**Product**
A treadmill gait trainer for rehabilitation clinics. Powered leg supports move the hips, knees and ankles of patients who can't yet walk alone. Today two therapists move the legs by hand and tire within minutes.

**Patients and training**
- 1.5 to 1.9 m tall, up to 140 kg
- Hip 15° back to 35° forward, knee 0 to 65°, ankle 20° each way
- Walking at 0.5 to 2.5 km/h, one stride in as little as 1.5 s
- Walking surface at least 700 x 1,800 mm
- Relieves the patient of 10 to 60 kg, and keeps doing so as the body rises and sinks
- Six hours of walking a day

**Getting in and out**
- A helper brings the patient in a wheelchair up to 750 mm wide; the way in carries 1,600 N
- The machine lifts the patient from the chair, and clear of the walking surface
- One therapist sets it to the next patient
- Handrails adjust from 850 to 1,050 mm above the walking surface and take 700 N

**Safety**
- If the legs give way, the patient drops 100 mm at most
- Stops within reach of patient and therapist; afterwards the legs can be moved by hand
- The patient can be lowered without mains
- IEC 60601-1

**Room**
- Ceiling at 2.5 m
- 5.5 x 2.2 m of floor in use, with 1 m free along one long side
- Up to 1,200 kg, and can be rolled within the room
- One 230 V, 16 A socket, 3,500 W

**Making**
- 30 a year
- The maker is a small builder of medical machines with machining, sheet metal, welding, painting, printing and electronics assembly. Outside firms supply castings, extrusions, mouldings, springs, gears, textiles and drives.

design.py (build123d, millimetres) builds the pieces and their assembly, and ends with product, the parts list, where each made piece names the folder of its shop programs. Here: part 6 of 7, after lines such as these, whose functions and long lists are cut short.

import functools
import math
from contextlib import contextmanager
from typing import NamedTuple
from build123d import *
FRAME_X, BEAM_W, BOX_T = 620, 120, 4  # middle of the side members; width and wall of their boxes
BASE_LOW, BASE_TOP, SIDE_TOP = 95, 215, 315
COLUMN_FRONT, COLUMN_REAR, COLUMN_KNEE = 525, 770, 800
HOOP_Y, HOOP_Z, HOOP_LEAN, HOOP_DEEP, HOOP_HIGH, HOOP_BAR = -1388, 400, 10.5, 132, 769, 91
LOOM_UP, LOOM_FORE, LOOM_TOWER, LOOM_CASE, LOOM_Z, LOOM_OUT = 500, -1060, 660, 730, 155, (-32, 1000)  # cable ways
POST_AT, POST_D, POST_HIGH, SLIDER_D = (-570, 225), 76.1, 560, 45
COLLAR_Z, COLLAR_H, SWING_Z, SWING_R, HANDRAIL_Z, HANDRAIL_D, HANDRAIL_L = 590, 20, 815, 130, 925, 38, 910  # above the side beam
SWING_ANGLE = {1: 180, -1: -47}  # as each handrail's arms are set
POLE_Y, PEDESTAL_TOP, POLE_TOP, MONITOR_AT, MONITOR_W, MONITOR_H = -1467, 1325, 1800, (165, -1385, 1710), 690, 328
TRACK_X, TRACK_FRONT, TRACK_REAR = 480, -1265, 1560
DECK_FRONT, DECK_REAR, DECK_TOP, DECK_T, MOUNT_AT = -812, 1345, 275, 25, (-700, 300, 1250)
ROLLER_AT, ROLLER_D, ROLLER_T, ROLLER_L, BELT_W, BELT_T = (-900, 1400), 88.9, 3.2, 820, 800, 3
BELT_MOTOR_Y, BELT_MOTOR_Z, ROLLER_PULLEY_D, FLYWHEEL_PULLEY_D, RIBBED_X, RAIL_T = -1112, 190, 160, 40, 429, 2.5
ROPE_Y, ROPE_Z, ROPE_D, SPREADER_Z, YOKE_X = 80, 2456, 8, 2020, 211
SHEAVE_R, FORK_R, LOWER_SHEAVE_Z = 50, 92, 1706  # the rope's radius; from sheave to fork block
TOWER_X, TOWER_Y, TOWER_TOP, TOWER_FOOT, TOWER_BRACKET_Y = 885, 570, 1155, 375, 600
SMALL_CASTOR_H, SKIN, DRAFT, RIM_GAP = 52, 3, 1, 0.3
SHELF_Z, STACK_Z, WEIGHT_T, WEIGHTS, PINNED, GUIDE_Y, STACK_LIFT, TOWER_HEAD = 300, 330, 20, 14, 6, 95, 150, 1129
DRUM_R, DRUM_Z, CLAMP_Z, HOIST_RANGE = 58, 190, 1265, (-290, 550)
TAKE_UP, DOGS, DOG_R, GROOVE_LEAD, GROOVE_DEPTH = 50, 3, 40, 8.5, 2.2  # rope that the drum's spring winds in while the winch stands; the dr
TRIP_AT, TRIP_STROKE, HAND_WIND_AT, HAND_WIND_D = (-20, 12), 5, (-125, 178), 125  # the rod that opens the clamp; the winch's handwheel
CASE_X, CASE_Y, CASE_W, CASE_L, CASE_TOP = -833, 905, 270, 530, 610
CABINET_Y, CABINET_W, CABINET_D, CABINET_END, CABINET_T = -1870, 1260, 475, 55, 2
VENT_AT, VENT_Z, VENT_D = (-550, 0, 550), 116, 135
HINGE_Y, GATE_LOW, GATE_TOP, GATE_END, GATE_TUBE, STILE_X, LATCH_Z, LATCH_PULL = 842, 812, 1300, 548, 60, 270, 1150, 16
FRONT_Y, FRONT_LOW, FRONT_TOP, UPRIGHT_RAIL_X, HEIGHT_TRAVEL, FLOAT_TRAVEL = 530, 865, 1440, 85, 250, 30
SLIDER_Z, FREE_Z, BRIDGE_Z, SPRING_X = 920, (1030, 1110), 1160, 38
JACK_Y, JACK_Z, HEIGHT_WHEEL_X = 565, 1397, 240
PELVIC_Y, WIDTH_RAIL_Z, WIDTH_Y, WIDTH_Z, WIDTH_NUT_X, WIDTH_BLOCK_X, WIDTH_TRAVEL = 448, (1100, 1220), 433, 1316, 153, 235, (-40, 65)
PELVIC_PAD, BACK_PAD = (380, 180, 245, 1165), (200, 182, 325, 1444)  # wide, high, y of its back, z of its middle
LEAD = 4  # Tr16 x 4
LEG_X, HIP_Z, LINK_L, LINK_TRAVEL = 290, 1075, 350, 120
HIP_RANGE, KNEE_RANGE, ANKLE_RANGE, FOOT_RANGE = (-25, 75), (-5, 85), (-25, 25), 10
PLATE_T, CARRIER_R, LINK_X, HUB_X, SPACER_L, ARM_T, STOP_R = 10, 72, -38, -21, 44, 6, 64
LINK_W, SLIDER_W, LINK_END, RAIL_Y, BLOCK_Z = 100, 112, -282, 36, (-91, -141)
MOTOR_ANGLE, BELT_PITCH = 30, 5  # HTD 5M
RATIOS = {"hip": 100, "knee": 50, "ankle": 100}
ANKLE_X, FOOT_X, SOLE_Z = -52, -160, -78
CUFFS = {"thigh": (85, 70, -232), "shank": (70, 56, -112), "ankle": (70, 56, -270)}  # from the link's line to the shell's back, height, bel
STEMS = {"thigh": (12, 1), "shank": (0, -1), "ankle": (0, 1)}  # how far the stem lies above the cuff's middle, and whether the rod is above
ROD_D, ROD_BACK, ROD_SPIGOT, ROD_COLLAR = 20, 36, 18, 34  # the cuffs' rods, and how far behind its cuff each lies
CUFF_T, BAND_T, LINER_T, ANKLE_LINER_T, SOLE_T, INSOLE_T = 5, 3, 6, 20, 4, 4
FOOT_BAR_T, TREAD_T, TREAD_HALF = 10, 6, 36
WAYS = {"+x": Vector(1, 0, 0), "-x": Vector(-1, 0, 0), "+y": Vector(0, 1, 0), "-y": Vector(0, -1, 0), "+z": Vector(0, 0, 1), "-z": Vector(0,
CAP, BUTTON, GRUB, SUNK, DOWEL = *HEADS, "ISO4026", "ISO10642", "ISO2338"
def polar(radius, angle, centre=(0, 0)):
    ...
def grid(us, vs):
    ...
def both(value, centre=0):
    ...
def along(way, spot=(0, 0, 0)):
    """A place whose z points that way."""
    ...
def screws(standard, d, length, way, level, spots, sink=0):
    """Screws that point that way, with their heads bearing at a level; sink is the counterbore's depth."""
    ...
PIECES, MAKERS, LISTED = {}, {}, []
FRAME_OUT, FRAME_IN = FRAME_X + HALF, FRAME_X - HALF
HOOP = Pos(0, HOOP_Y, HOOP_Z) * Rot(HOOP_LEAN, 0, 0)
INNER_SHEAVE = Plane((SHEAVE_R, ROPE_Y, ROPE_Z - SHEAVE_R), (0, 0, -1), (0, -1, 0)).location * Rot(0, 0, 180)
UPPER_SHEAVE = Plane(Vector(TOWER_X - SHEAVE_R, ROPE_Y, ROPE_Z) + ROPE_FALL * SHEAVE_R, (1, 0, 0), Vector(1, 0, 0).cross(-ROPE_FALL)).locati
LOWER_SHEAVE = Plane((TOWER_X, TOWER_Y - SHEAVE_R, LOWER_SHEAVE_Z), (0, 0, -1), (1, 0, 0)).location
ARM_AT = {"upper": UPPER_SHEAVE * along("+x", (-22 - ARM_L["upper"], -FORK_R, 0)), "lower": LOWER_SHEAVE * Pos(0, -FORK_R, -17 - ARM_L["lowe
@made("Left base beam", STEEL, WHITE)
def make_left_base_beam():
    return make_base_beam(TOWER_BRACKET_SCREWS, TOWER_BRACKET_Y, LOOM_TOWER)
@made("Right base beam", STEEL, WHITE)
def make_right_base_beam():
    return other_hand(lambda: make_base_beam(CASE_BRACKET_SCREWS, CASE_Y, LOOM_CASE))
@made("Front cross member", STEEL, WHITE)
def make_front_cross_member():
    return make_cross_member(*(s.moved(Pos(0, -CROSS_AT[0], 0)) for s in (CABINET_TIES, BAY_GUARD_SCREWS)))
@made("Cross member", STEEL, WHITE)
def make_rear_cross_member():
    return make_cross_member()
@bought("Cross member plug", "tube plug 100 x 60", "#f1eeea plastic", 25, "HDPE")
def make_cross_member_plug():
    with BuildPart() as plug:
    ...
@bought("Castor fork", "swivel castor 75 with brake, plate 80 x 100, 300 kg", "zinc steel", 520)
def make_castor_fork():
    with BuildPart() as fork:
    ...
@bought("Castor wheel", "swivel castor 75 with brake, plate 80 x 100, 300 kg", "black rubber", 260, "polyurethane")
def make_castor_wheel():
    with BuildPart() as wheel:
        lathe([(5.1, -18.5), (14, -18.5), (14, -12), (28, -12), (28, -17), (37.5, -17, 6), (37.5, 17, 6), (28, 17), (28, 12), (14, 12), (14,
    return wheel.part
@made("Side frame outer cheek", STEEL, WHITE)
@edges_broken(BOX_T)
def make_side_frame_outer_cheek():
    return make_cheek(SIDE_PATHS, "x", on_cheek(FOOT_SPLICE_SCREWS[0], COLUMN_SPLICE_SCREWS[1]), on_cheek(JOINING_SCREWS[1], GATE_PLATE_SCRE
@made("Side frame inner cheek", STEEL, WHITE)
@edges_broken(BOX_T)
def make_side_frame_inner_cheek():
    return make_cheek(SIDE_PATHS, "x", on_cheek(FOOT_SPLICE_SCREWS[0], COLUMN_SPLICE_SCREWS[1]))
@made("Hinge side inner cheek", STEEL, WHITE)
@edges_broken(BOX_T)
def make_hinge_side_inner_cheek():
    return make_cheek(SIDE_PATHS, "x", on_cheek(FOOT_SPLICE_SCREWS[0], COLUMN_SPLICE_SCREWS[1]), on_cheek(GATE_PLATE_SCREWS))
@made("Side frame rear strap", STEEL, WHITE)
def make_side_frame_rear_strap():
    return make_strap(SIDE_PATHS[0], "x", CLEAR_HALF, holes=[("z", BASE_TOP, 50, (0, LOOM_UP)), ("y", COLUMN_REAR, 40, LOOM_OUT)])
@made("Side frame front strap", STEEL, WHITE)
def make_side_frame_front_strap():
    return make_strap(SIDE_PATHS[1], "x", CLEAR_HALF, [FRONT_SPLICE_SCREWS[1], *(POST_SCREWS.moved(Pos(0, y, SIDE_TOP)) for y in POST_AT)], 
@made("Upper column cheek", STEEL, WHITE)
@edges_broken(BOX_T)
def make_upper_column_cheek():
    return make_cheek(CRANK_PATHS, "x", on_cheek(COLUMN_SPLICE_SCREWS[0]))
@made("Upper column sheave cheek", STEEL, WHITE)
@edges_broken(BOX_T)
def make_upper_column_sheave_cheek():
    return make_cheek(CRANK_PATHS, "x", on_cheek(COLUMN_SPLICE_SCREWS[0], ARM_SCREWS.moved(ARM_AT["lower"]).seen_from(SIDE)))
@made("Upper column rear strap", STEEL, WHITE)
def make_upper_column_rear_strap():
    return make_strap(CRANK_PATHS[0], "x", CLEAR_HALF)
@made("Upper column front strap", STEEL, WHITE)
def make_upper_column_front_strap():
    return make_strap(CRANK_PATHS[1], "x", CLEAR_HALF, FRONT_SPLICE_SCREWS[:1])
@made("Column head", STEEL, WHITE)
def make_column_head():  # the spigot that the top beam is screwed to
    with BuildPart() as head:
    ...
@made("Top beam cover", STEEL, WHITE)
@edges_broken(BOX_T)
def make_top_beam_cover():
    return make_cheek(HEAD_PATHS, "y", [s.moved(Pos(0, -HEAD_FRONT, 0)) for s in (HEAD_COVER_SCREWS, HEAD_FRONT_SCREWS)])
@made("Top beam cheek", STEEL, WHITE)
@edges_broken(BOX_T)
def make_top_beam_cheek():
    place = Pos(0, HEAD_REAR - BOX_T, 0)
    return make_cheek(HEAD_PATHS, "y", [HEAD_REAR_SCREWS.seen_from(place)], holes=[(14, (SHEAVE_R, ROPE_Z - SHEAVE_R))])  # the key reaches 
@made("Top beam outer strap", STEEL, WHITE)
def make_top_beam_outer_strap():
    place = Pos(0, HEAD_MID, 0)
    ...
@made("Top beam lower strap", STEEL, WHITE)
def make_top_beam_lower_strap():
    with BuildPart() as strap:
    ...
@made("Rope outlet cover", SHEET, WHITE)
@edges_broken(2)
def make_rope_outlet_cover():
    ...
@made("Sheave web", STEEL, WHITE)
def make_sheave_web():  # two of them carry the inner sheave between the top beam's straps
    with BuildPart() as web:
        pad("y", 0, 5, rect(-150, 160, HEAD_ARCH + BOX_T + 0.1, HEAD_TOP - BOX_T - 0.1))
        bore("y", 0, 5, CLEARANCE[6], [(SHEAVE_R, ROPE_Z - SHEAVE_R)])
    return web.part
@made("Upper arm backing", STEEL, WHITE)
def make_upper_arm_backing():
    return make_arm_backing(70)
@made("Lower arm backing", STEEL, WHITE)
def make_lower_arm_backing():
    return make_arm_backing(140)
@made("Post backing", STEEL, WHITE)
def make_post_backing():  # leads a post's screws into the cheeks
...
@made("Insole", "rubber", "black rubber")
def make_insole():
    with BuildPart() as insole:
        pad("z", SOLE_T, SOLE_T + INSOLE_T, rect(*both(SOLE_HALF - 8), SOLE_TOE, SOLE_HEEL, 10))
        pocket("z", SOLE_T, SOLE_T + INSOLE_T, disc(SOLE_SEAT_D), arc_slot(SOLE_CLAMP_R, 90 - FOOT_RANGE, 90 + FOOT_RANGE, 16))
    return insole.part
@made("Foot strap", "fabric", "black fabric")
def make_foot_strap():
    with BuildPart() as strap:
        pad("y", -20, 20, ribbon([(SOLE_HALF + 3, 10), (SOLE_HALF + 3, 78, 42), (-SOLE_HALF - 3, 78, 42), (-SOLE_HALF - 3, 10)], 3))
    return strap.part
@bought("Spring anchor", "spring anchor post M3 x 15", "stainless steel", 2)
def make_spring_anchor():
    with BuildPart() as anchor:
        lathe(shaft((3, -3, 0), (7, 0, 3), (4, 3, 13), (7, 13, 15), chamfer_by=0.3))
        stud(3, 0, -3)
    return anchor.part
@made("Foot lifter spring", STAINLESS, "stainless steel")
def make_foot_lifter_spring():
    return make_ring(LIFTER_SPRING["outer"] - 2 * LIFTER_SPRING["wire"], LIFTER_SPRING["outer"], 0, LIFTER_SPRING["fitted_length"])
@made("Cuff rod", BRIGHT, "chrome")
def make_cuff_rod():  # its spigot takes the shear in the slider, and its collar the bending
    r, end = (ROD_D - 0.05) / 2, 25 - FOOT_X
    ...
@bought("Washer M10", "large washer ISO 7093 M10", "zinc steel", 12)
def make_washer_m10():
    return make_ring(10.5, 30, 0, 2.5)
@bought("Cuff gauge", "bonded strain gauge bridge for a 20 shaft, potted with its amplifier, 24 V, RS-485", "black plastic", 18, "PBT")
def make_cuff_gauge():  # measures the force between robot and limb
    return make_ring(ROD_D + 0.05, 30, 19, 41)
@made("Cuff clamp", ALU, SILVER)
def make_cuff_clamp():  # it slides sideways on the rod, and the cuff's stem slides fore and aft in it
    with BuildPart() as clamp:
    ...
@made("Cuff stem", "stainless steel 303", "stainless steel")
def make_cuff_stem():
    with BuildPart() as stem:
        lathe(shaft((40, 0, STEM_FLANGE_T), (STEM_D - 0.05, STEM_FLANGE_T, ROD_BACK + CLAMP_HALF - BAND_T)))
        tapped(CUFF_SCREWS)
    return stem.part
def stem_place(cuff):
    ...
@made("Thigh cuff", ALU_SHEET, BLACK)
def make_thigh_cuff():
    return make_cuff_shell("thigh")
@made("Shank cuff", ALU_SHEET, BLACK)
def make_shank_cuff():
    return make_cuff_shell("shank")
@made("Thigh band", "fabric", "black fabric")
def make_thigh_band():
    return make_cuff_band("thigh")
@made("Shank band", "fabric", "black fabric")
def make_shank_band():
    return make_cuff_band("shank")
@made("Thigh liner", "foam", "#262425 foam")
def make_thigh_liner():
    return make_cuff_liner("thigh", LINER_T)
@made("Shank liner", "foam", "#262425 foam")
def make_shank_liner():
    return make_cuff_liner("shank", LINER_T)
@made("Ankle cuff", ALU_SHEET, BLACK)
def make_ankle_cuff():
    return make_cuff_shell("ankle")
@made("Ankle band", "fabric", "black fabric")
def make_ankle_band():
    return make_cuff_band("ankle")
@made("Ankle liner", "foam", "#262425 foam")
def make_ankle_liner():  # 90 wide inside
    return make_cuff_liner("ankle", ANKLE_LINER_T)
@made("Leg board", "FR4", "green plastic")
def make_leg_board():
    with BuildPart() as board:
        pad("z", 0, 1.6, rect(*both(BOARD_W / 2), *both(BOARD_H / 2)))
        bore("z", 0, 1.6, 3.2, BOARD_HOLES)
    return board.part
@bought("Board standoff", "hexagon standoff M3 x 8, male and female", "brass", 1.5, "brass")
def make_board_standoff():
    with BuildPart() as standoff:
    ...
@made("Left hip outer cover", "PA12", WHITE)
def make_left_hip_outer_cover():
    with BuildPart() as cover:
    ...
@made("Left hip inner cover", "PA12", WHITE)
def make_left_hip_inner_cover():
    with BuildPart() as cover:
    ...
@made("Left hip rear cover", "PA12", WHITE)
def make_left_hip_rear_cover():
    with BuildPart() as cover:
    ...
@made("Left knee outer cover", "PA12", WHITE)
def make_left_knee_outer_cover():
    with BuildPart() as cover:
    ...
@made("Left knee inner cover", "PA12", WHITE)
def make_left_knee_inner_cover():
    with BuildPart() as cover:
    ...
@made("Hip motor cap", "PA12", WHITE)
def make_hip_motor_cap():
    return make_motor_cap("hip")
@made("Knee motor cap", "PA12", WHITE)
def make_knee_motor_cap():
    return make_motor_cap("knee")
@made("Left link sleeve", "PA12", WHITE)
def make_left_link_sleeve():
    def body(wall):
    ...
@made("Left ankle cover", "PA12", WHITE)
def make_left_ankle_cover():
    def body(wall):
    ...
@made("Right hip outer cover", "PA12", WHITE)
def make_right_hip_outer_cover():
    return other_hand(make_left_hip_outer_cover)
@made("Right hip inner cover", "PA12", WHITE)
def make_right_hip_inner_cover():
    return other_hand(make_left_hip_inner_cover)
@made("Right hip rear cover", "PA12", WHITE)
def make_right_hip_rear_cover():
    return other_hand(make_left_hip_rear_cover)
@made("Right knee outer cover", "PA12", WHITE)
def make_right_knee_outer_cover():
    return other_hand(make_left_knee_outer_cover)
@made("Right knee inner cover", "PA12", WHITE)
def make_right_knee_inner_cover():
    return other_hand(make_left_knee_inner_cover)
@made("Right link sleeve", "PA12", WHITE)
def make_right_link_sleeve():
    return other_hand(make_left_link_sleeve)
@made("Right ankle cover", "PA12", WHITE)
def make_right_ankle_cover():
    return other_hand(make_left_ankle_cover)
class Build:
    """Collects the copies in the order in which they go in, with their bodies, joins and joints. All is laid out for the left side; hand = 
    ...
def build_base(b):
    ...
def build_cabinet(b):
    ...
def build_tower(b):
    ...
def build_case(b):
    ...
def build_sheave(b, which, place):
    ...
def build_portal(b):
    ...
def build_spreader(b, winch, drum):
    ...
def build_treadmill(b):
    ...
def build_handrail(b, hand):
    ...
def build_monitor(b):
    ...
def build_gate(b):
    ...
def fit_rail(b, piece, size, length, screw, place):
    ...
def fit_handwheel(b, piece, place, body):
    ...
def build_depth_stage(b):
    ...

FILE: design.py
def build_height_stage(b, plate):
    shaft_at, motor_at = along("-x", (0, JACK_Y, JACK_Z)), along("+x", (LIFT_MOTOR_X, *LIFT_MOTOR_AT))
    with b.at(body="depth"):
        with b.group("jack", "+y", 60):
            jack = b.unit([("Jack housing", Location(), None), ("Jack shaft", shaft_at, "height wheels"), ("Jack screw", Pos(0, JACK_Y, 0), "height screw"), ("Jack nut", HEIGHT_NUT, "height")], "+z", 40)
            pulley = b.put("Jack pulley", shaft_at * Pos(0, 0, 37), "-x", 240, body="height wheels", join=("press", jack[1]))
            belt = b.put("Lift belt", along("+x", (-52, JACK_Y, JACK_Z)) * Rot(0, 0, LIFT_SLANT), "threaded", 0)  # over the shaft's free end
            for hand, piece in ((1, "Shaft bracket"), (-1, "Lift motor bracket")):
                way = "+x" if hand > 0 else "-x"
                with b.group(piece.lower(), way, 240):
                    bracket = b.put(piece)
                    b.put("Bush 12", along(way, (65 * hand, JACK_Y, JACK_Z)), way, join=("press", bracket))
                if hand < 0:
                    with b.group("lift motor", way, 40):
                        b.put("Lift motor plate")
                        motor = b.unit([("Lift motor", motor_at, None), ("Lift motor shaft", motor_at, "lift rotor")], way, 40)
                        b.screw(LIFT_MOTOR_SCREWS)
                        pinion = b.put("Lift motor pulley", motor_at * Pos(0, 0, 18), "+x", 30, body="lift rotor", join=("press", motor[1]))
                    b.screw(LIFT_PLATE_SCREWS, reach=170)
                fit_handwheel(b, "Height handwheel", along(way, (hand * HEIGHT_WHEEL_X, JACK_Y, JACK_Z)) * Rot(0, 0, 180), "height wheels")
        b.screw(JACK_SCREWS, SHAFT_BRACKET_SCREWS)
        b.put("Lift belt guard", way="+y", travel=100)
        b.screw(*(s.mirrored() for s in LIFT_GUARD_SCREWS))
        for rail in HEIGHT_RAILS:
            fit_rail(b, "Height rail", 20, 550, 20, rail)
    with b.at(body="height"):
        b.put("Rail block 20", SLIDER_BLOCKS, "-z", 100)
        tongue = b.put("Slider tongue", way="-y", travel=60)
        b.put("Driven slider", way="-y")
        b.screw(HEIGHT_NUT_SCREWS, *(SLIDER_SCREWS.moved(block) for block in SLIDER_BLOCKS))
        seats = [Pos(x, SPRING_Y, SLIDER_Z + 35) for x in both(SPRING_X)]
        rods = b.put("Spring rod", seats)
        for spring, seat in zip(b.put("Float spring", seats, travel=280), seats):
            x, y, z = seat.position
            b.springs.append({"copy": spring, "from": ["height", [x, y, z]], "to": ["float", [x, y, BRIDGE_Z]]})
    with b.at(body="float"):
        for level in (0, 1):
            b.put("Rail block 20", FREE_BLOCKS[level::2], travel=460)
        b.put("Free slider", [Pos(x, 0, 0) for x in both(UPRIGHT_RAIL_X)], "-y")
        with b.group("pelvic plate", "+z", 80):
            b.put("Pelvic plate")
            bridge = b.put("Spring bridge", way="+y")
            b.screw(BRIDGE_SCREWS)
            with b.group("width screw", "-y", 60):
                screw, *nuts = b.unit([("Width screw", along("+x", (0, WIDTH_Y, WIDTH_Z)), "width wheels"), ("Width nut", WIDTH_NUT, "left width"), ("Width nut", Pos(-2 * WIDTH_NUT_X, 0, 0) * WIDTH_NUT, "right width")], "+z", 40)
                bushes = []
                for hand in (1, -1):
                    with b.at(hand=hand):
                        with b.group(f"{b.side} width screw block", "+x", 60):
                            block = b.put("Width screw block", twin="x")
                            bushes.append(b.put("Bush 12", along("-x", (WIDTH_BLOCK_X, WIDTH_Y, WIDTH_Z)), "-x", join=("press", block)))
                        fit_handwheel(b, "Width handwheel", along("+x", (WIDTH_BLOCK_X + 21, WIDTH_Y, WIDTH_Z)) * Rot(0, 0, -90), "width wheels")
            b.screw(WIDTH_BLOCK_SCREWS, WIDTH_BLOCK_SCREWS.mirrored())
            for which, piece in (("pelvic", "Pelvic pad post"), ("back", "Back pad post")):
                b.put(piece, [along("-y", (x, PELVIC_Y, z)) for x, z in PAD_POSTS[which]], "-y")
            b.screw(POST_REAR_SCREWS)
        b.screw(*(FREE_SCREWS.moved(block) for block in FREE_BLOCKS))
        for rail in WIDTH_RAILS:
            fit_rail(b, "Width rail", 15, 640, 20, rail)
    with b.at(body="height"):
        top = BRIDGE_Z + 20 + FLOAT_TRAVEL
        washers = b.put("Rod washer", [Pos(x, SPRING_Y, top) for x in both(SPRING_X)])
        b.screw(screws(CAP, 6, 12, "-z", top + 1.6, grid(both(SPRING_X), [SPRING_Y])))
    b.joint("height", "slide", "depth", (UPRIGHT_RAIL_X, BLOCK_TOP + 15, SLIDER_Z), "+z", (0, HEIGHT_TRAVEL))
    b.joint("float", "slide", "height", (UPRIGHT_RAIL_X, BLOCK_TOP + 15, FREE_Z[0]), "+z", both(-FLOAT_TRAVEL), after={"height": 80})
    b.joint("height screw", "hinge", "depth", (0, JACK_Y, JACK_Z - 20), "-z")
    b.joint("height wheels", "hinge", "depth", (0, JACK_Y, JACK_Z), "+x")
    b.joint("lift rotor", "hinge", "depth", (LIFT_MOTOR_X, *LIFT_MOTOR_AT), "+x")
    b.joint("width wheels", "hinge", "float", (WIDTH_BLOCK_X, WIDTH_Y, WIDTH_Z), "-x")
    b.couple("height screw", "height", jack[2], jack[3], ratio=360 / LEAD, unit=True)
    b.couple("height wheels", "height screw", jack[1], jack[2], ratio=1, unit=True)
    b.couple("lift rotor", "height wheels", pinion, pulley, belt=belt)
    b.couple("width wheels", "left width", screw, nuts[0], ratio=360 / LEAD, unit=True)
    b.couple("right width", "width wheels", nuts[1], screw, ratio=LEAD / 360, unit=True)
    b.drive("height", motor, 1170, 2300, 13, brake=True)
    b.stop("height", 0, tongue, plate)
    b.stop("height", HEIGHT_TRAVEL, tongue, plate)
    b.stop("float", -FLOAT_TRAVEL, bridge, rods[0])
    b.stop("float", FLOAT_TRAVEL, bridge, washers[0])
    for side, nut, bush in zip(("left", "right"), nuts, bushes):
        b.stop(f"{side} width", WIDTH_TRAVEL[0], nut, screw)
        b.stop(f"{side} width", WIDTH_TRAVEL[1], nut, bush)


def build_pads(b):
    with b.at(body="float"):
        for which, sizes, strap in (("pelvic", PELVIC_PAD, "Pelvic strap"), ("back", BACK_PAD, "Chest strap")):
            name = which.capitalize()
            with b.group(f"{which} pad plate", "-y", 400):
                plate = b.put(f"{name} pad plate")
                b.rivet_nuts(plate, STRAP_T + STRAP_BAR_T, *strap_screws(which))
            b.screw(pad_screws(which, sizes))
            b.put(f"{name} cushion", way="-y", join=("glue", plate))
            for hand in (1, -1):
                middle = Pos(0, sizes[2] + STRAP_T / 2, sizes[3])
                turned = Rot(0, 180, 0) if which == "pelvic" else Rot(0, 0, 180)  # the right strap is the left one, turned over
                b.put(strap, Location() if hand > 0 else middle * turned * middle.inverse(), "wound", 0)
                with b.at(hand=hand):
                    b.put("Strap bar", STRAP_BARS[which], "+y", 20)
                    b.screw(strap_screws(which)[0])


def fit_stops(b, joint, plate):
    for place, side in zip(stop_places(joint), (-1, 1)):
        with b.at(place):
            stop = b.put("Joint stop", travel=30)
            b.dowels(plate, ARC_STOP_DOWEL)
            b.screw(ARC_STOP_SCREWS)
            b.put("Stop pad", Rot(0, 0, side * STOP_REACH) * Pos(0, -side * (9 + STOP_PAD_T / 2), 0), join=("glue", stop))
    with b.at(JUNCTION_AT):
        b.put("Junction block")
        b.screw(JUNCTION_SCREWS)

def build_joint(b, joint, carrier, plate, link, span, way, rating):
    """Reducer, stops, switches, belt stage and encoder of one joint, on the plate of the carrier's body."""
    title, ankle, name = joint.capitalize(), joint == "ankle", f"{b.side} {joint}"
    size, seat = (17 if ankle else 25), Pos(SEAT[joint], 0, 0)
    spacers, face = (ANKLE_SPACER_SCREWS, PLATE_T) if ankle else (SPACER_SCREWS, ARM_X + ARM_T)
    belt_at, motor_screws = seat * along("+x", (REDUCERS[size][6], 0, 0)), ANKLE_MOTOR_SCREWS if ankle else MOTOR_SCREWS

    def lay_belt():
        return b.put(f"{title} belt", belt_at * Rot(0, 0, 180 if ankle else MOTOR_ANGLE), "threaded", 0)

    def fit_motor():
        with b.at(motor_place(joint)):
            motor = b.unit([(f"{title} motor", Location(), carrier), (f"{title} motor shaft", Location(), name + " rotor")], "+z", 40)
            b.put("Ankle nut plate" if ankle else "Motor nut plate", way="-z")
            b.screw(motor_screws.only(0, 2))
            return motor, b.put("Small motor pulley" if ankle else f"{title} motor pulley", Pos(0, 0, belt_at.position.X - face), "-z", 30, body=name + " rotor", join=("press", motor[1]))

    def fit_reducer():
        with b.at(seat * INWARD):
            parts = b.unit([(f"{title} reducer {part}", Location(), body) for part, body in (("housing", carrier), ("output", link), ("input", name + " input"))], "+z", 50)
            b.screw(flange_screws(size))
        with b.at(belt_at, name + " input"):
            pulley = b.put("Ankle input pulley" if ankle else "Input pulley", travel=20)
            b.screw(pulley_screws(size))
        if ankle:
            b.put("Stop block", [place * Pos(49, 0, 0) for place in stop_places(joint)], "-x", 30)
            b.screw(ANKLE_STOP_SCREWS)
        else:
            fit_stops(b, joint, plate)
        b.put("Proximity switch", [along("+x", (SEAT[joint] - (18.5 if ankle else 19.5), *spot)) for spot in SWITCH_AT[joint]], "+x")
        b.put("Joint spacer", [along("+x", (-SPACER_L if ankle else PLATE_T, s.Y, s.Z)) for s in spacers.seats], "+x", 20)
        return parts, pulley

    with b.at(body=carrier):
        if ankle:
            motor, pinion = fit_motor()
            belt = lay_belt()  # it hangs on the motor's pulley, and the reducer's, which has no flange, slides into it
            with b.group(name + " reducer", "-x", 60):
                b.put("Ankle plate", twin="x")
                reducer, pulley = fit_reducer()
        else:
            reducer, pulley = fit_reducer()
            with b.group(name + " drive arm", "+x", 40):
                b.put(f"{title} drive arm", twin="x")
                motor, pinion = fit_motor()
                belt = lay_belt()
        b.screw(spacers)
        b.screw(motor_screws.only(1, 3).moved(motor_place(joint)))  # the belt is drawn taut, and all four are tightened
        with b.at(body=link), b.group(name + " output", "-x", 100):
            b.put("Foot arm") if ankle else b.put("Joint hub", OUTWARD * Rot(0, 0, FINGER[joint]))
            spindle = b.put("Sensor shaft", along("+x", (SEAT[joint] - REDUCERS[size][5] + 1.5, 0, 0)), "+x")
        with b.at(along("+x", (face, 0, 0))):
            _, hub = b.unit([("Encoder", Location(), None), ("Encoder hub", Location(), link)], "+z", 20)
            b.joins.append([hub, spindle, "clamp"])
            b.screw(ENCODER_SCREWS)
    b.joint(name, "hinge", carrier, (SEAT[joint] - 10, 0, 0), way, span, link, after={"height": 80})
    b.joint(name + " input", "hinge", carrier, (SEAT[joint], 0, 0), way)
    b.joint(name + " rotor", "hinge", carrier, (face, *MOTOR_AT[joint]), way)
    b.couple(name + " input", name, reducer[2], reducer[1], ratio=-RATIOS[joint], unit=True)
    b.couple(name + " rotor", name + " input", pinion, pulley, belt=belt)
    b.drive(name, motor, *rating)


def build_link(b, limb):
    """A link of two plates that slide on each other; it hangs on the hub of the joint above."""
    upper = f"{b.side} {limb}"
    lower, rotor = upper + " length", upper + " screw"
    with b.at(body=upper):
        with b.group(upper, "-x", 60):
            b.put("Link plate")
            for rail in LINK_RAILS:
                fit_rail(b, "Link rail", "15 short", 216, 18, rail)
            for blocks in (LINK_BLOCKS[2:], LINK_BLOCKS[:2]):
                b.put("Link block", blocks, travel=110, body=lower)
            stop = b.put("Stop block", along("+x", (LINK_X + PLATE_T, 0, LINK_STOP_SCREW.seats[0].Z)) * Rot(0, 0, 90), "+x")
            b.screw(LINK_STOP_SCREW)
            with b.at(body=lower):
                with b.group(lower, "+x", 50):
                    bracket = b.put("Length motor bracket", LENGTH_DRIVE)
                    motor = b.unit([("Length motor", LENGTH_DRIVE, None), ("Length screw", LENGTH_DRIVE, rotor)], "+z", 160)
                    b.screw(LENGTH_MOTOR_SCREWS.moved(LENGTH_DRIVE))
                    slider = b.put(f"Left {limb} slider", way="+x")
                    b.screw(LENGTH_BRACKET_SCREWS)
                b.screw(*(LINK_BLOCK_SCREWS.moved(block) for block in LINK_BLOCKS))
            with b.group(upper + " nut", "-z", 20):
                block = b.put("Length nut block")
                nut = b.put("Length nut", LENGTH_DRIVE, travel=20, join=("press", block))
            b.screw(NUT_BLOCK_SCREWS)
            b.put("Left link sleeve", travel=340)
            b.screw(SLEEVE_SCREWS)
        b.screw(LINK_SCREWS)
    b.joint(lower, "slide", upper, (-14, RAIL_Y, sum(BLOCK_Z) / 2), "-z", (0, LINK_TRAVEL), after={"height": 150})
    b.joint(rotor, "hinge", lower, tuple(LENGTH_DRIVE.position), "+z")
    b.couple(rotor, lower, motor[1], nut, ratio=240 * b.hand, unit=True)
    b.drive(lower, motor, 400, 600, 5)
    b.stop(lower, 0, motor[0], stop)
    b.stop(lower, LINK_TRAVEL, bracket, nut)
    return lower, slider


def build_cuff(b, cuff, body):
    (radius, _, z), (rise, side), title = CUFFS[cuff], STEMS[cuff], cuff.capitalize()
    with b.at(body=body):
        with b.at(along("-x", (0, *rod_at(cuff)))):
            b.put("Cuff gauge", travel=170, join=("glue", b.put("Cuff rod", travel=20)))
            b.put("Washer M10", Pos(0, 0, -PLATE_T - 2.5), "-z", 8)
            b.screw(ROD_SCREW)
        with b.at(Pos(FOOT_X, 0, z)):
            clamp = Pos(0, radius + ROD_BACK, rise) * Rot(0, 90 - 90 * side, 0)
            with b.group(f"{b.side} {cuff} cuff", "-x", 42):
                b.put("Cuff stem", stem_place(cuff))
                shell = b.put(f"{title} cuff", way="-y", twin="x")
                b.screw(CUFF_SCREWS.moved(stem_place(cuff)))
                b.put(f"{title} liner", way="-y", travel=130, twin="x", join=("glue", shell))
                b.put(f"{title} band", way="wound", travel=0, twin="x", join=("glue", shell))  # it lies open under the stem while the screws go in, and is closed last
                if cuff == "ankle":
                    for way, x in (("+x", radius), ("-x", -radius)):
                        b.put("Spring anchor", along(way, (x, *LIFTER_HIGH)), way)
                b.put("Cuff clamp", clamp, "+y", twin="x")
                b.screw(STEM_SET_SCREWS.moved(clamp))
            b.screw(CUFF_SET_SCREWS.moved(clamp))


def build_foot(b):
    foot, sole = f"{b.side} foot", f"{b.side} foot turn"
    b.screw(FOOT_ARM_SCREWS, body=foot)
    with b.at(FOOT, foot):
        with b.group(foot, "-x", 40):
            bar = b.put("Foot bar", twin="z")
            b.put("Tread", way="-z", twin="x", join=("glue", bar))
            with b.at(body=sole):
                plate = b.put("Sole plate", twin="x")
                b.put("Insole", twin="x", join=("glue", plate))
                b.put("Foot strap", [Pos(0, y, 0) for y in (-155, -55)], travel=60, twin="x", join=("glue", plate))  # on glued hook-and-loop tape, which opens
                for way, x in (("+x", SOLE_HALF), ("-x", -SOLE_HALF)):
                    b.put("Spring anchor", along(way, (x, *LIFTER_LOW)), way)
            b.put("Sole pivot")
            clamp = b.put("Sole clamp", Pos(0, SOLE_CLAMP_R, SOLE_T))
        b.dowels(bar, FOOT_BAR_DOWELS.seen_from(FOOT))
        b.screw(FOOT_BAR_SCREWS.seen_from(FOOT))
        b.joint(sole, "hinge", foot, (0, 0, 0), "+z", both(-FOOT_RANGE), holds_by=[clamp, plate])
        for at in both(FOOT_RANGE):
            b.stop(sole, at, plate, clamp)
        b.tools.append({"on": plate, "at": b.point(0, -40, SOLE_T), "payload_kg": 5})  # in the swing: it loads the knee as the heaviest patient's shank and foot do, while most of the leg hangs in the cuffs; in the stance the tread stands on the belt


def build_lifters(b, shank):
    for x in both(LIFTER_X, FOOT_X):
        low, high = Vector(x, LIFTER_LOW[0], SOLE_Z + LIFTER_LOW[1]), Vector(x, LIFTER_HIGH[0], CUFFS["ankle"][2] + LINK_L)
        way = (high - low).normalized()
        spring = b.put("Foot lifter spring", along(way, low + way * 2), way.cross(WAYS["-x"]), 30, body=shank)
        b.springs.append({"copy": spring, "from": [f"{b.side} foot turn", b.point(*(low + way * 2))], "to": [shank, b.point(*(high - way * 2))]})


def build_limb(b, pelvis):
    plate = b.put("Left hip plate", way="+x")
    b.put("Conduit grip", way="+x")
    b.screw(GRIP_SCREW)
    with b.at(BOARD):
        b.put("Board standoff", [Pos(*spot) for spot in BOARD_HOLES])
        b.put("Leg board")
        b.screw(screws(CAP, 3, 8, "-z", 1.6, BOARD_HOLES))
    build_joint(b, "hip", pelvis, plate, f"{b.side} thigh", HIP_RANGE, "-x", (140, 204, 150))
    thigh, plate = build_link(b, "thigh")
    with b.at(DOWN_LINK):
        build_joint(b, "knee", thigh, plate, f"{b.side} shank", KNEE_RANGE, "+x", (60, 127, 288))
        shank, plate = build_link(b, "shank")
        with b.at(DOWN_LINK, shank):
            build_joint(b, "ankle", shank, plate, f"{b.side} foot", ANKLE_RANGE, "-x", (24, 54, 200))
            build_foot(b)
    return thigh, shank


def build_covers(b, pelvis, thigh, shank):
    """The inner covers go on before the cuffs, and the outer ones hide the cuffs' screws."""
    joints = (("knee", DOWN_LINK, thigh, KNEE_INNER_SCREWS), ("hip", Pos(), pelvis, HIP_INNER_SCREWS))
    for joint, place, body, inner in joints:
        with b.at(LOOP_GRIPS[joint][0], body):
            b.put(f"{joint.capitalize()} cord grip", way="+x", travel=10, twin="z")
            b.screw(LOOP_GRIP_SCREW)
        with b.at(place, body):
            b.put(f"Left {joint} inner cover", way="-x", travel=70)
            b.screw(inner)
    build_cuff(b, "thigh", thigh)
    with b.at(DOWN_LINK):
        build_cuff(b, "shank", shank)
        build_cuff(b, "ankle", shank)
        with b.at(DOWN_LINK, shank):
            build_lifters(b, shank)
            b.put("Left ankle cover", way="+x", travel=125)
            b.screw(ANKLE_COVER_SCREWS)
    for joint, place, body, _ in joints:
        with b.at(place, body):
            cover = b.put(f"Left {joint} outer cover", way="+x", travel=150)
            b.screw(DRIVE_COVER_SCREWS)
            b.put(f"{joint.capitalize()} motor cap", along("+x", (0, *MOTOR_AT[joint])), "+x", 60, join=("glue", cover))
    b.put("Left hip rear cover", travel=200)
    b.screw(HIP_REAR_SCREWS)


def build_leg(b):
    side = b.side
    pelvis = f"{side} width"
    with b.at(body=pelvis):
        b.put("Rail block 15", WIDTH_BLOCKS, "+x", 150)
        b.put("Left leg coupling", way="-y")
        b.screw(nut_screws(20, 30).moved(WIDTH_NUT), *(COUPLING_BLOCK_SCREWS.moved(block) for block in WIDTH_BLOCKS))
    b.joint(pelvis, "slide", "float", (215, PELVIC_Y - 14, WIDTH_RAIL_Z[0]), "+x", WIDTH_TRAVEL, after={"left handrail": 200})
    with b.at(HIP, pelvis):
        with b.group(f"{side} leg", "-y", 600, lowered=2200):
            thigh, shank = build_limb(b, pelvis)
            build_covers(b, pelvis, thigh, shank)
        b.screw(HIP_PLATE_SCREWS)


# ---------------------------------------------------------------- cables
# Mains, 230 V 16 A: inlet with breaker switch and filter, inrush limiter, isolating transformer, fuse block. That feeds the 24 V supply and the monitor, and through two contactors in series the 48 V supply and the treadmill drive.
# Earth: from the inlet to a lug on the cabinet's tray, and from there to lugs on its lid and on the frame.
# 48 V, 42 A: 2 x 6 mm2 to its fuse block, then a fuse (hip 16 A, knee 10 A, ankle 6 A) and 2 x 1.5 mm2 to each of six servo drives. They feed the hip (10 A), knee (6 A) and ankle (3 A) motors and their encoders, through each leg's loom, conduit, loops and junction blocks. Their current limits keep each joint under its reducer's peak.
# 24 V, 21 A, backed by the rescue battery (own fuse, 25 A): 2 x 2.5 mm2 to its fuse block, whose eight ways are computer (4 A; fuse 5 A, 0.75 mm2), safety relay with stops, switches and pendant (1 A, 0.25 mm2), three fans (1 A, 0.25 mm2), each leg board through the safety relay (1.5 A; 2 A, 0.34 mm2),
#   hoist drive with winch (10 A), lift motor (3 A), their brakes and absolute encoders (15 A, 1.5 mm2), rescue relay's contacts (15 A, 1.5 mm2) and its coils (1 A, 0.25 mm2).
# 180 V DC, 7 A: treadmill drive to treadmill motor, with its encoder in the same cable.
# Each leg board: two length motors with encoders, three joint encoders (5 V) and six limit switches (24 V). RS-485 runs in the leg's loom from the computer to the board, the three cuff gauges (24 V) and the length motors' absolute encoders.
# The computer halts the gait when a cuff gauge passes the force that is set on the touch monitor. In the stance it runs each ankle at a limited torque, so that the foot rolls on its tread.
# Gait zone of the safety relay: the three stop buttons, the gate switch (gate shut) and the latch switch (pin home) open it. Its instant contacts work the quick-stop inputs of the six servo drives and the treadmill drive, and tell the computer.
#   After 0.3 s its delayed contacts open both safe-torque-off channels of these seven drives, both contactors and the leg boards' supply; one lead to each drive carries quick stop and both channels. The contactors' mirror contacts bar the reset if one has welded. The legs can then be moved by hand.
# Hoist zone: only the stop buttons open it. That takes the hoist drive's torque off in both directions, and the brakes close. So hoist and lift work with the gate open, from the pendant's hold-to-run buttons, which are only inputs of the hoist drive.
#   The winch's limit switch ends the travel both ways, and the slack switch ends the lowering; both run in the winch's loom.
# Rescue, after a stop or without mains: the guarded rescue switch and a second contact of the pendant's down button, held together, each pull one of the rescue relay's two relays, through the limit and slack switches. Only both in series put winch and brake on the battery, downward.
#   Letting go of either stops it, and a stuck one bars the safety relay's reset. With no current at all the winch has its handwheel. Either way the trip rod opens the rope clamp, so the patient comes down on the winch.
CABINET_WIRES = [(("Inrush limiter", 0, 1), ("Isolating transformer", 0, 0), 8), (("Isolating transformer", 0, 1), ("Fuse block", 0, 1), 8), (("Fuse block", 0, 0), ("Supply 24 V", 0, 0), 7),
                 (("Fuse block", 0, 0), ("Contactor", 0, 0), 8), (("Contactor", 0, 1), ("Contactor", 1, 0), 8), (("Contactor", 1, 1), ("Supply 48 V", 0, 0), 7),
                 (("Supply 48 V", 0, 1), (*FUSES_48_V, 0), 11), *(((*FUSES_48_V, 1), ("Servo drive", k, 0), 7) for k in range(6)),
                 (("Computer", 0, 0), ("Servo drive", 5, 0), 5), *((("Servo drive", k + 1, 0), ("Servo drive", k, 0), 5) for k in range(5)),  # EtherCAT
                 *((("Safety relay", 0, 1), ("Servo drive", k, 0), 4) for k in range(6)), (("Safety relay", 0, 1), ("Computer", 0, 0), 4),  # quick stop and safe torque off
                 *((("Safety relay", 0, 1), ("Contactor", k, 0), 4) for k in range(2)),  # coils and mirror contacts
                 *((("Servo drive", k, 1), ("Servo drive", k - k % 3, 1), 6) for k in (1, 2, 4, 5)),  # each leg's three motor leads join one loom,
                 *((("Safety relay", 0, 1), ("Servo drive", k, 1), 4) for k in (0, 3)),  # and so does its board's supply
                 (("Supply 24 V", 0, 1), (*FUSES_24_V, 0), 8), *(((*FUSES_24_V, 1), (unit, 0, 0), d) for unit, d in (("Safety relay", 5), ("Computer", 5), ("Hoist drive", 7), ("Rescue relay", 7))),
                 (("Safety relay", 0, 1), ("Hoist drive", 0, 0), 4), (("Safety relay", 0, 1), ("Rescue relay", 0, 0), 4), (("Computer", 0, 0), ("Hoist drive", 0, 0), 5), (("Hoist drive", 0, 1), ("Rescue relay", 0, 0), 10)]


def terminal(unit, copy, end, way="+z"):
    """The front (0) or rear (1) terminal of a unit in the cabinet."""
    (_, depth, height), spots = UNITS[unit]
    return spots[copy][0], CABINET_Y + spots[copy][1] + (end - 0.5) * depth / 2, SMALL_CASTOR_H + CABINET_T + height + 10, way


def over(start, end, clear_z):
    """The top of a wire's arch between two terminals."""
    return (start[0] + end[0]) / 2, (start[1] + end[1]) / 2, clear_z, Vector(end[0] - start[0], end[1] - start[1], 0).normalized()


def out_of_cabinet(start, hand, u, v):
    """From a terminal into the open end of a base beam; u and v are the cable's place in the window."""
    x, z, rear = hand * (FRAME_X - 28) + u, LOOM_Z + v, CABINET_Y + CABINET_D
    return [start, ((start[0] + x) / 2, min(start[1], rear - 130) - 20, 280 + v, Vector(hand, -0.1, 0).normalized()), (x - hand * 30, rear - 140, z + 70), (x, rear - 30, z, "+y"), (x, rear + 60, z, "+y")]


def up_the_column(hand, u, v):
    """Along the base beam and up the side frame to the hole at its back."""
    x, out = hand * FRAME_X + u, hand * FRAME_X + LOOM_OUT[0] + u
    return [(x, LOOM_UP - 150, LOOM_Z + v, "+y"), (x, LOOM_UP - v, BASE_TOP + 4, "+z"), (x, 600 - v, 600), (out, 660 - v, 900), (out, COLUMN_REAR - 8, LOOM_OUT[1] + v, "+y")]


def up_the_foot(x, z):
    """Along the base beam and up into the hoop's foot."""
    return [(x, LOOM_FORE - 110, z, "+y"), (x, LOOM_FORE, BASE_TOP + 2, "+z")]


def coil(x, y):
    """The spiral part of a stop's lead, under the inner post: it shuts and opens as the handrail is set."""
    count, (low, high) = 4 * COIL_TURNS, COIL_Z
    rise = (high - low) / (COIL_TURNS * math.pi * COIL_D)
    return [(*polar(COIL_D / 2, 90 * k, (x, y)), SIDE_TOP + low + (high - low) * k / count, Vector(*polar(1, 90 * k + 90), rise).normalized()) for k in range(count + 1)]


def wire_cabinet(b):
    for start, end, d in CABINET_WIRES:
        start, end = terminal(*start), terminal(*end, "-z")
        b.cable(d, start, over(start, end, 255), end)
    x, y, z = CABINET_W / 2 + CABINET_END - 32, CABINET_Y + INLET_AT[0], SMALL_CASTOR_H + INLET_AT[1]
    b.cable(8, (x, y, z, "-x"), (x - 60, y, z + 20), (x - 190, y - 60, 260, "-x"), (-300, y - 60, 270, "-x"), terminal("Inrush limiter", 0, 0, "-z"))
    for fan in FANS:
        start, end = terminal(*FUSES_24_V, 1), (fan.position.X + 40, CABINET_Y + fan.position.Y, SMALL_CASTOR_H + CABINET_T + VENT_Z + 58, "-z")
        b.cable(3, start, over(start, end, 285), end)
    (x, z), rear, drive = LOOM_WINDOWS[2], CABINET_Y + CABINET_D, INVERTER.position + Vector(0, 0, 140)
    for start, d, u in ((terminal("Contactor", 1, 1), 8, 9), (terminal("Computer", 0, 1), 5, -9), (terminal("Safety relay", 0, 1), 4, -1)):
        b.cable(d, start, (-180, rear - 250, 275 + u, "-x"), (x + u, rear - 130, 245), (x + u, rear - 20, SMALL_CASTOR_H + z, "+y"), (x + u, BAY_GUARD_Y + 4, SMALL_CASTOR_H + z, "+y"), (x - 45 + u, TRACK_FRONT + 40, 180, "+y"), (x - 50 + u, -1165, 250), (x + 20, drive.Y - 42, 320 + u, "+x"), (drive.X, drive.Y - 42, drive.Z, "-z"))
    b.cable(8, (drive.X, drive.Y + 42, drive.Z, "+z"), (drive.X + 90, drive.Y + 30, 310, "+x"), (0, BELT_MOTOR_Y, 220), (70, BELT_MOTOR_Y, BELT_MOTOR_Z, "+x"))


def wire_earth(b):
    def lug(place):
        tail, beyond = ((place * Pos(x, 0, 2)).position for x in (16, 40))
        return tail, (beyond - tail).normalized()

    (tray, off_tray), (lid, off_lid), (frame, off_frame) = lug(CABINET * TRAY_EARTH), lug(CABINET * LID_EARTH), lug(FRAME_EARTH)
    x, y, z = CABINET_W / 2 + CABINET_END - 32, CABINET_Y + INLET_AT[0] - 12, SMALL_CASTOR_H + INLET_AT[1]
    (u, v), rear = LOOM_WINDOWS[2], CABINET_Y + CABINET_D
    ways = ([(tray.X - 25, tray.Y, tray.Z + 30, "+z"), (x - 70, y, z, "+x"), (x, y, z, "+x")],
            [(tray.X - 35, tray.Y + 20, 150, "+z"), (lid.X + 50, rear - 120, 290), (*(lid + off_lid * 25 - Vector(0, 10, 0)), -off_lid), (*lid, -off_lid)],
            [(tray.X - 45, tray.Y + 5, 160, "+z"), (300, rear - 270, 300, "-x"), (-180, rear - 240, 300, "-x"), (u, rear - 130, 265), (u, rear - 20, SMALL_CASTOR_H + v + 12, "+y"), (u, BAY_GUARD_Y + 4, SMALL_CASTOR_H + v + 12, "+y"), (u - 30, TRACK_FRONT + 20, 185, "+y"),
             (*(frame + off_frame * 30 + Vector(0, 0, 14)), -off_frame), (*frame, -off_frame)])
    for way in ways:
        b.cable(3.5, (*tray, off_tray), *way, finish="#5a9a2c plastic")


def wire_frame(b):
    b.cable(4, (TOWER_X, TOWER_Y - 80, SHELF_Z - 17, "-y"), (TOWER_X - 30, TOWER_Y - 105, SHELF_Z - 25, "-x"), (TOWER_X - 80, TOWER_Y - 90, HAND_WIND_AT[1] + 42, "-z"))  # the slack switch joins the winch's loom
    b.cable(10, *out_of_cabinet(terminal("Rescue relay", 0, 1), 1, 9, 7), (FRAME_X, LOOM_TOWER - 120, LOOM_Z, "+y"), (FRAME_OUT, LOOM_TOWER, LOOM_Z, "+x"), (TOWER_X - 112, LOOM_TOWER, LOOM_Z, "+x"))
    battery = (CASE * BATTERY).position + Vector(0, -75, 210)
    b.cable(8, *out_of_cabinet(terminal("Supply 24 V", 0, 1), -1, -13, -6), (-FRAME_X - 25, 0, LOOM_Z - 25, "+y"), (-FRAME_X - 10, LOOM_CASE - 120, LOOM_Z - 20, "+y"), (-FRAME_OUT, LOOM_CASE, LOOM_Z, "-x"),
            (CASE_X + CASE_W / 2 - 12, LOOM_CASE, LOOM_Z, "-x"), (CASE_X + 60, LOOM_CASE + 10, 280), (CASE_X + 20, battery.Y - 40, 340), (*battery, "-z"))
    switch = (STRIKE_FACE + 2 + GATE_SWITCH_L, *GATE_SWITCH_AT)
    b.cable(4, *out_of_cabinet(terminal("Safety relay", 0, 1), 1, -9, 9), *up_the_column(1, 0, 0), (FRAME_X + LOOM_OUT[0], 880, 1005), (FRAME_OUT + 3, 918, 1040, "+x"), (FRAME_OUT + 36, 875, 1095), (FRAME_OUT + 8, *switch[1:], "-x"), (*switch, "-x"))
    pendant = (FRAME_OUT + 23, PENDANT_AT[0], PENDANT_AT[1] - 100)
    b.cable(6, *out_of_cabinet(terminal("Hoist drive", 0, 1), 1, -3, -2), *up_the_column(1, 0, -9), (FRAME_X + LOOM_OUT[0], 870, 960), (FRAME_OUT - 10, 925, 860), (FRAME_OUT + 20, 900, 740), (pendant[0], pendant[1] + 10, 760), (*pendant, "+z"))
    b.cable(4, *out_of_cabinet(terminal("Rescue relay", 0, 1), 1, -14, 1), *up_the_column(1, 10, 6), (FRAME_X + LOOM_OUT[0] + 10, 875, 990), (FRAME_OUT - 15, 935, 900), (FRAME_OUT + 22, 925, RESCUE_AT[1] + 10), (FRAME_OUT + 22, RESCUE_AT[0] + 20, RESCUE_AT[1], "-y"))
    for hand in (1, -1):
        body, x, y = f"{'left' if hand > 0 else 'right'} handrail", hand * FRAME_X, POST_AT[0]
        box_x, box_y = polar(SWING_R, SWING_ANGLE[hand], (x - STOP_PLUG[0], y + STOP_Y - STOP_PLUG[1]))
        b.cable(4, *out_of_cabinet(terminal("Safety relay", 0, 1), hand, hand * -12, -11), *up_the_foot(x - hand * 12, LOOM_Z - 11), (x, LOOM_FORE + 110, 265, "+y"), (x, y - 70, 265, "+y"), (x, y, SIDE_TOP - 6, "+z"), (x, y, SIDE_TOP + 12, "+z"), *coil(x, y),
                (body, x, y, SIDE_TOP + COIL_Z[1] + 38, "+z"), (x, y, SIDE_TOP + SWING_Z - 20, "+z"), (x, y, SIDE_TOP + SWING_Z + 44, "+z"), *((box_x + STOP_PLUG[0], box_y - ahead, SIDE_TOP + HANDRAIL_Z - 24, "+y") for ahead in (130, 50)), (box_x - 2, box_y, SIDE_TOP + HANDRAIL_Z - 5, "+z"), (box_x, box_y, SIDE_TOP + HANDRAIL_Z + 50, "+z"))
    for hand, start, d, socket, finish in ((1, terminal("Computer", 0, 1), 6, 110, "grey rubber"), (-1, terminal("Fuse block", 0, 1), 7, 20, "black rubber")):
        x, up = hand * (FRAME_X + 10), (HOOP * Pos(0, 0, 1)).position - HOOP.position
        in_hoop = [((HOOP * Pos(u, HOOP_DEEP / 2 + v, z)).position, way) for u, v, z, way in ((x, 0, 10, up), (x, 0, HOOP_HIGH - 170, up), (x - hand * 130, 0, HOOP_HIGH - 50, Vector(-hand, 0, 0)), (hand * 60, -22, HOOP_HIGH - 55, Vector(-hand, 0, 0)), (hand * 7, -25, HOOP_HIGH - 8, up), (hand * 7, -25, HOOP_HIGH + 8, up))]
        b.cable(d, *out_of_cabinet(start, hand, hand * 9, -11), *up_the_foot(x, LOOM_Z - 11), (x, LOOM_FORE - 60, 275, "-y"), (x, -1240, 280), *((*spot, way) for spot, way in in_hoop),
                (12 + hand * 7, -1565, 1270), (-20 + hand * 7, -1592, 1400), (hand * 9, -1548, 1575), (30 + hand * 12, -1512, 1690 + hand * 22), (95 + hand * 12, -1450, 1625), (MONITOR_AT[0] + socket - 20, -1405, 1615), (MONITOR_AT[0] + socket, MONITOR_AT[1] + 16, MONITOR_AT[2] - 92, "+y"), finish=finish)


def wire_gate(b):
    """Three looms go round the outside of the gate's hinge, run up behind it and along the back of the gate's head."""
    (x, z), rear = CONDUIT_AT, GATE_HEAD_REAR
    for k, (start, d, window, (u, v), end) in enumerate(((terminal("Servo drive", 3, 1), 16, (9, 7), (0, 9), x), (terminal("Servo drive", 0, 1), 16, (-8, 8), (0, -8), -x), (terminal("Hoist drive", 0, 1), 7, (0, -6), (13, 0), -x - 110))):
        b.cable(d, *out_of_cabinet(start, -1, *window), *up_the_column(-1, u, v), (-671, HINGE_Y - 10, LOOM_OUT[1] + 2 * v + 10), (-690, GATE_REAR + 50, LOOM_OUT[1] + 2 * v + 50), ("gate", -570, GATE_REAR + 65 + 17 * k, 1150 + 2 * v),
                (-440, rear + 70 + 17 * k, z - 30), (end - 80, rear + 80 + 17 * k, z, "+x"), (end, rear + 6, z, "-y"))
    tail = LATCH_TIP - 2 - GATE_SWITCH_L
    b.cable(4, *out_of_cabinet(terminal("Safety relay", 0, 1), -1, 3, -15), *up_the_column(-1, -12, 0), (-680, HINGE_Y - 15, LOOM_OUT[1] - 20), (-685, GATE_REAR + 45, LOOM_OUT[1] - 50), ("gate", -560, GATE_REAR + 45, 920),
            (-450, GATE_REAR + 8, 920, "+x"), (330, GATE_REAR + 8, 920, "+x"), (400, HINGE_Y + 10, 1040, "+z"), (tail - 25, HINGE_Y, LATCH_Z, "+x"), (tail, HINGE_Y, LATCH_Z, "+x"))  # the latch switch
    b.cable(6, ("gate", -x - 110, rear + 6, z, "-y"), (-x - 130, GATE_FRONT - 10, z, "-y"), ("depth", -230, LIFT_MOTOR_AT[0] + 34, LIFT_MOTOR_AT[1], "-y"), (LIFT_MOTOR_X - 135, *LIFT_MOTOR_AT, "+x"))


JUNCTION = (20, *polar(84, MOTOR_ANGLE))


def wire_joint(b, joint):
    """From the junction beside a hip or knee to its motor, its encoder and its limit switches."""
    reach = math.hypot(*MOTOR_AT[joint])
    outward, socket = Vector(0, *polar(1, MOTOR_ANGLE)), ARM_X + ARM_T + {"hip": 50, "knee": 34}[joint]

    def ray(x, radius, angle=MOTOR_ANGLE):
        return x, *polar(radius, angle)

    b.cable(6, (*JUNCTION, outward), (*ray(ARM_X - 6, reach - 48), "+x"), (*ray(ARM_X + ARM_T + 4, reach - 46), "+x"), (*ray(socket, reach - 35), "+x"))
    b.cable(3, (*JUNCTION, "+x"), (*ray(ARM_X, 70), "+x"), (*ray(ARM_X + ARM_T + 8, 56), -outward), (*ray(ARM_X + ARM_T + 8, 18), -outward))
    for y, z in SWITCH_AT[joint]:
        angle = (math.degrees(math.atan2(z, y)) - MOTOR_ANGLE + 180) % 360 - 180
        round_the_reducer = [ray(24, 50.5, MOTOR_ANGLE + math.copysign(a, angle)) for a in range(30, int(abs(angle)) - 15, 25)] if abs(angle) > 60 else [ray(25, 68, MOTOR_ANGLE + angle * 0.7)]
        b.cable(3, JUNCTION, *round_the_reducer, (12.5, y, z, "-x"))


def wire_length_motor(b, *onward):
    x = LENGTH_DRIVE.position.X + 10.5
    b.cable(3, (x, 0, LEAD_HOLE_Z + 4, "+x"), (x + 6, 0, LEAD_HOLE_Z + 4, "+x"), (13.5, 0, LEAD_HOLE_Z - 10, "-z"), (13.5, 0, -245, "-z"), *onward)


def wire_gauge(b, cuff, y, low, *onward):
    """From a cuff's gauge round the lower edge of its ear."""
    rod, z = rod_at(cuff)
    b.cable(3, (-30, rod, z - 15, "-z"), (-18, (rod + y) / 2, low + 1), (5, y, low, "+x"), *onward)


def through_grip(joint):
    place, high = LOOP_GRIPS[joint]
    start, end = ((place * Pos(high, 0, z)).position for z in (7, -7))
    return [(*spot, (end - start).normalized()) for spot in (start, end)]

def wire_leg(b):
    pelvis, thigh, shank = (f"{b.side} {body}" for body in ("width", "thigh length", "shank length"))
    end = HIP.position + Vector(CONDUIT_END)
    b.cable(22, ("gate", CONDUIT_AT[0], GATE_HEAD_REAR + 6, CONDUIT_AT[1], "-y"), (CONDUIT_AT[0], GATE_REAR - 8, CONDUIT_AT[1], "-y"), (CONDUIT_AT[0] + 24, GATE_FRONT - 20, CONDUIT_AT[1]), (290, 715, 1305), (pelvis, 425, 610, 1215), (400, 505, 1165), (end.X, end.Y + 50, end.Z - 4, "-y"), (*end, "-y"))
    with b.at(HIP, pelvis):
        b.cable(8, (*CONDUIT_END, "-y"), (24, 245, 108), (17, 205, 100), (17, 140, 80), JUNCTION)
        b.cable(12, (*CONDUIT_END, "-y"), (42, 250, 80), *through_grip("hip"), (LOOP_X + 6, 295, -62), (LOOP_X, 440, -130), (thigh, LOOP_X, 385, -205), (LOOP_X, 200, -224), (LOOP_X, 138, -231), *through_grip("knee"), (LOOP_X + 1, 66, -262), (JUNCTION[0], JUNCTION[1], JUNCTION[2] - LINK_L))
        for plug, (u, v) in BOARD_PLUGS.items():
            y, z = BOARD.position.Y + u, BOARD.position.Z + v
            onward = [(36, 238, 84), (17, 212, 86), (17, 130, 70), JUNCTION] if plug == "hip" else [(44, y + 8, z + 20), (*CONDUIT_END, "+y")] if plug == "supply" else [(42, y - 8, z - 14), (38, 238, 5, "-z")]
            b.cable(4, (BOARD.position.X + 1.6, y, z, "+x"), (BOARD.position.X + 9, y, z, "+x"), *onward)
        wire_joint(b, "hip")
        with b.at(body=thigh):
            wire_length_motor(b, (15, 45, -287), (JUNCTION[0], JUNCTION[1], JUNCTION[2] - LINK_L))
            wire_gauge(b, "thigh", 150, -232, (16, 115, -256), (JUNCTION[0], JUNCTION[1], JUNCTION[2] - LINK_L))
        with b.at(DOWN_LINK, thigh):
            wire_joint(b, "knee")
            ankle = (17, 24, 30 - LINK_L)
            b.cable(7, JUNCTION, (LOOP_X, 130, 10), (LOOP_X, 200, -70), (shank, LOOP_X, 185, -225), (22, 110, -280), (18, 48, -281), (*ankle, "-z"))
            with b.at(body=shank):
                wire_length_motor(b, (13.5, 16, -285), ankle)
                wire_gauge(b, "shank", 88, -159, (15, 73, -195), (15, 71, -255), (16, 66, -279), (16, 40, -283), (*ankle, "-z"))
                wire_gauge(b, "ankle", 88, -277, (17, 58, -284), (17, 36, -281), (*ankle, "-z"))
            with b.at(DOWN_LINK, shank):
                start, motor = (17, 24, 30), MOTOR_AT["ankle"][0] + 23.5
                b.cable(4, start, (16.5, -10, 36), (15, -42, 18), (27, motor, 3, "+x"))
                b.cable(3, start, (17, 18, 0, "-y"))
                for y, z in SWITCH_AT["ankle"]:
                    b.cable(3, start, (17, 25, -10), (17, 14, -36), (6, y / 20, -44, "-x"), (-12, y / 5, -39), (-26, 0.68 * y, -33), (ANKLE_X + 13.5, y, z, "-x"))


def lay_rope(b):
    """From the drum up through the weights and the clamp, over three sheaves and down to the spreader."""
    def round_sheave(place, angles):
        return [(*(place * Pos(*polar(SHEAVE_R, a))).position, (place * Pos(*polar(1, a + math.copysign(90, angles[1] - angles[0])))).position - place.position) for a in angles]

    b.cable(ROPE_D, (TOWER_X, TOWER_Y + DRUM_R, DRUM_Z - DRUM_R, "-y"), (TOWER_X, TOWER_Y, DRUM_Z, "+z"), *round_sheave(LOWER_SHEAVE, (90, 107, 124)), *round_sheave(UPPER_SHEAVE, (0, 45, 90)), *round_sheave(INNER_SHEAVE, (0, 45, 90)),
            ("hoist", 0, ROPE_Y, SPREADER_Z + SPREADER_LOW - 46, "-z"))


def lay_cables(b):
    lay_rope(b)
    wire_cabinet(b)
    wire_earth(b)
    wire_frame(b)
    wire_gate(b)
    for hand in (1, -1):
        with b.at(hand=hand):
            wire_leg(b)


def build():
    b = Build()
    build_base(b)
    build_cabinet(b)
    build_portal(b)
    winch = build_tower(b)
    build_case(b)
    build_sheave(b, "upper", UPPER_SHEAVE)
    build_sheave(b, "lower", LOWER_SHEAVE)
    build_treadmill(b)
    build_gate(b)
    build_height_stage(b, build_depth_stage(b))
    for hand in (1, -1):
        with b.at(hand=hand):
            build_leg(b)
    build_pads(b)
    for hand in (1, -1):
        build_handrail(b, hand)
    build_monitor(b)
    build_spreader(b, *winch)
    lay_cables(b)
    return b


# One gait cycle from heel strike, in twelve equal steps
GAIT = {"hip": (20, 17, 12, 6, 0, -5, -10, -6, 8, 19, 24, 23), "knee": (4, 11, 13, 10, 6, 7, 14, 36, 54, 52, 34, 13), "ankle": (-8, -6, 1, 4, 6, 12, 20, 18, 18, 14, 6, -3)}
SHOWN_LENGTH, SHOWN_HEIGHT, SHOWN_STACK = 40, 62, 50


def stride(phase):
    """Both legs' angles; the right leg is half a cycle behind."""
    return {f"{side} {joint}": angles[(phase + lag) % 12] for side, lag in (("left", 0), ("right", 6)) for joint, angles in GAIT.items()}


def tread(phase):
    """The left tread's toe and heel, as (y, z) from the hip."""
    hip, knee, ankle = (angles[phase % 12] for angles in GAIT.values())
    foot = polar(LINK_L + SHOWN_LENGTH, -90 - hip + knee, polar(LINK_L + SHOWN_LENGTH, -90 - hip))
    pitch = knee - hip - ankle
    return [polar(y, pitch, polar(FOOT_BAR_T + TREAD_T - SOLE_Z, pitch - 90, foot)) for y in both(-TREAD_HALF)]


def hung(rise, stack, slack=0):
    """Winch, sheaves and weights when the patient is hoisted that much, with so much rope in the take-up."""
    turn = -math.degrees(rise / DRUM_R)
    return {"drum": round(turn, 1), "take-up": round(math.degrees(slack / DRUM_R), 1), "counterweight": round(stack, 1), **{f"{which} sheave": round(turn * DRUM_R / SHEAVE_R, 1) for which in ("inner", *ARM_AT)}}


def walking():
    """The legs are set to length and the patient is raised; in two strides the pelvis floats on the standing foot, which the belt carries back, and weights and take-up answer it while the winch stands."""
    setting = {"height": SHOWN_HEIGHT, **{f"{side} {limb} length": SHOWN_LENGTH for side in ("left", "right") for limb in ("thigh", "shank")}}
    steps, run = [], 0
    for phase in range(25):
        sink = DECK_TOP + BELT_T + 1 - HIP_Z - SHOWN_HEIGHT - min(z for lag in (0, 6) for _, z in tread(phase + lag))
        standing = (phase - 1) % 6
        run += math.degrees((tread(standing + 1)[1][0] - tread(standing)[1][0]) / (ROLLER_D / 2 + BELT_T)) if phase else 0
        steps.append({"move": {**stride(phase), "float": round(sink, 1), "front roller": round(run), **hung(SHOWN_HEIGHT, SHOWN_STACK - sink, TAKE_UP / 2 + sink)}, "seconds": 0.17, "steady": True})
    clear_of_belt = {**setting, "height": SHOWN_HEIGHT + 60}
    rest = dict.fromkeys([*setting, *hung(0, 0)], 0)
    return [{"move": {**clear_of_belt, **hung(SHOWN_HEIGHT + 60, 0)}, "seconds": 0.8}, {"move": {**steps[0]["move"], **setting}, "seconds": 0.5}, *steps[1:],
            {"move": {**dict.fromkeys([*stride(0), "float"], 0), **clear_of_belt, **hung(SHOWN_HEIGHT + 60, 0)}, "seconds": 0.5}, {"move": rest, "seconds": 0.8}]


if __name__ == "__main__":
    robot = build()

    def copies(piece):
        return [place * MAKERS[piece]() for place in robot.places[piece]]

    assembly = Compound(children=[
        *copies("Front cross member"),  # Front cross member
        *copies("Cross member"),  # Cross member
        *copies("Treadmill rail"),  # Treadmill rail
        *copies("Motor shelf"),  # Motor shelf
        *copies("Jack lug"),  # Jack lug
        *copies("Left base beam"),  # Left base beam
        *copies("Right base beam"),  # Right base beam
        *copies("Rivet nut M6"),  # Rivet nut M6
        *copies("Rivet nut M5"),  # Rivet nut M5
        *copies("Rivet nut M4"),  # Rivet nut M4
        *copies("Rivet nut M8"),  # Rivet nut M8
        *copies("Rivet nut M10"),  # Rivet nut M10
        *copies("Grommet 40"),  # Grommet 40
        *copies("Cross member plug"),  # Cross member plug
        *copies("Castor fork"),  # Castor fork
        *copies("Castor wheel"),  # Castor wheel
        *copies("Cap screw M8x16"),  # Cap screw M8x16
        *copies("Cabinet tray"),  # Cabinet tray
        *copies("Cabinet end wall"),  # Cabinet end wall
        *copies("Earth lug"),  # Earth lug
        *copies("Cap screw M4x8"),  # Cap screw M4x8
        *copies("Grommet 44"),  # Grommet 44
        *copies("Small castor"),  # Small castor
        *copies("Nut M8"),  # Nut M8
        *copies("Cabinet spacer"),  # Cabinet spacer
        *copies("Button screw M6x60"),  # Button screw M6x60
        *copies("Fan"),  # Fan
        *copies("Isolating transformer"),  # Isolating transformer
        *copies("Computer"),  # Computer
        *copies("Servo drive"),  # Servo drive
        *copies("Supply 48 V"),  # Supply 48 V
        *copies("Supply 24 V"),  # Supply 24 V
        *copies("Safety relay"),  # Safety relay
        *copies("Contactor"),  # Contactor
        *copies("Hoist drive"),  # Hoist drive
        *copies("Inrush limiter"),  # Inrush limiter
        *copies("Rescue relay"),  # Rescue relay
        *copies("Fuse block"),  # Fuse block
        *copies("Cabinet lid"),  # Cabinet lid
        *copies("Lid pull"),  # Lid pull
        *copies("Button screw M4x10"),  # Button screw M4x10
        *copies("Nut M4"),  # Nut M4
        *copies("Cam lock"),  # Cam lock
        *copies("Cam lock nut"),  # Cam lock nut
        *copies("Left cabinet end"),  # Left cabinet end
        *copies("Mains inlet"),  # Mains inlet
        *copies("Right cabinet end"),  # Right cabinet end
        *copies("Hoop cheek"),  # Hoop cheek
        *copies("Hoop outer strap"),  # Hoop outer strap
        *copies("Hoop inner strap"),  # Hoop inner strap
        *copies("Hoop cord grip"),  # Hoop cord grip
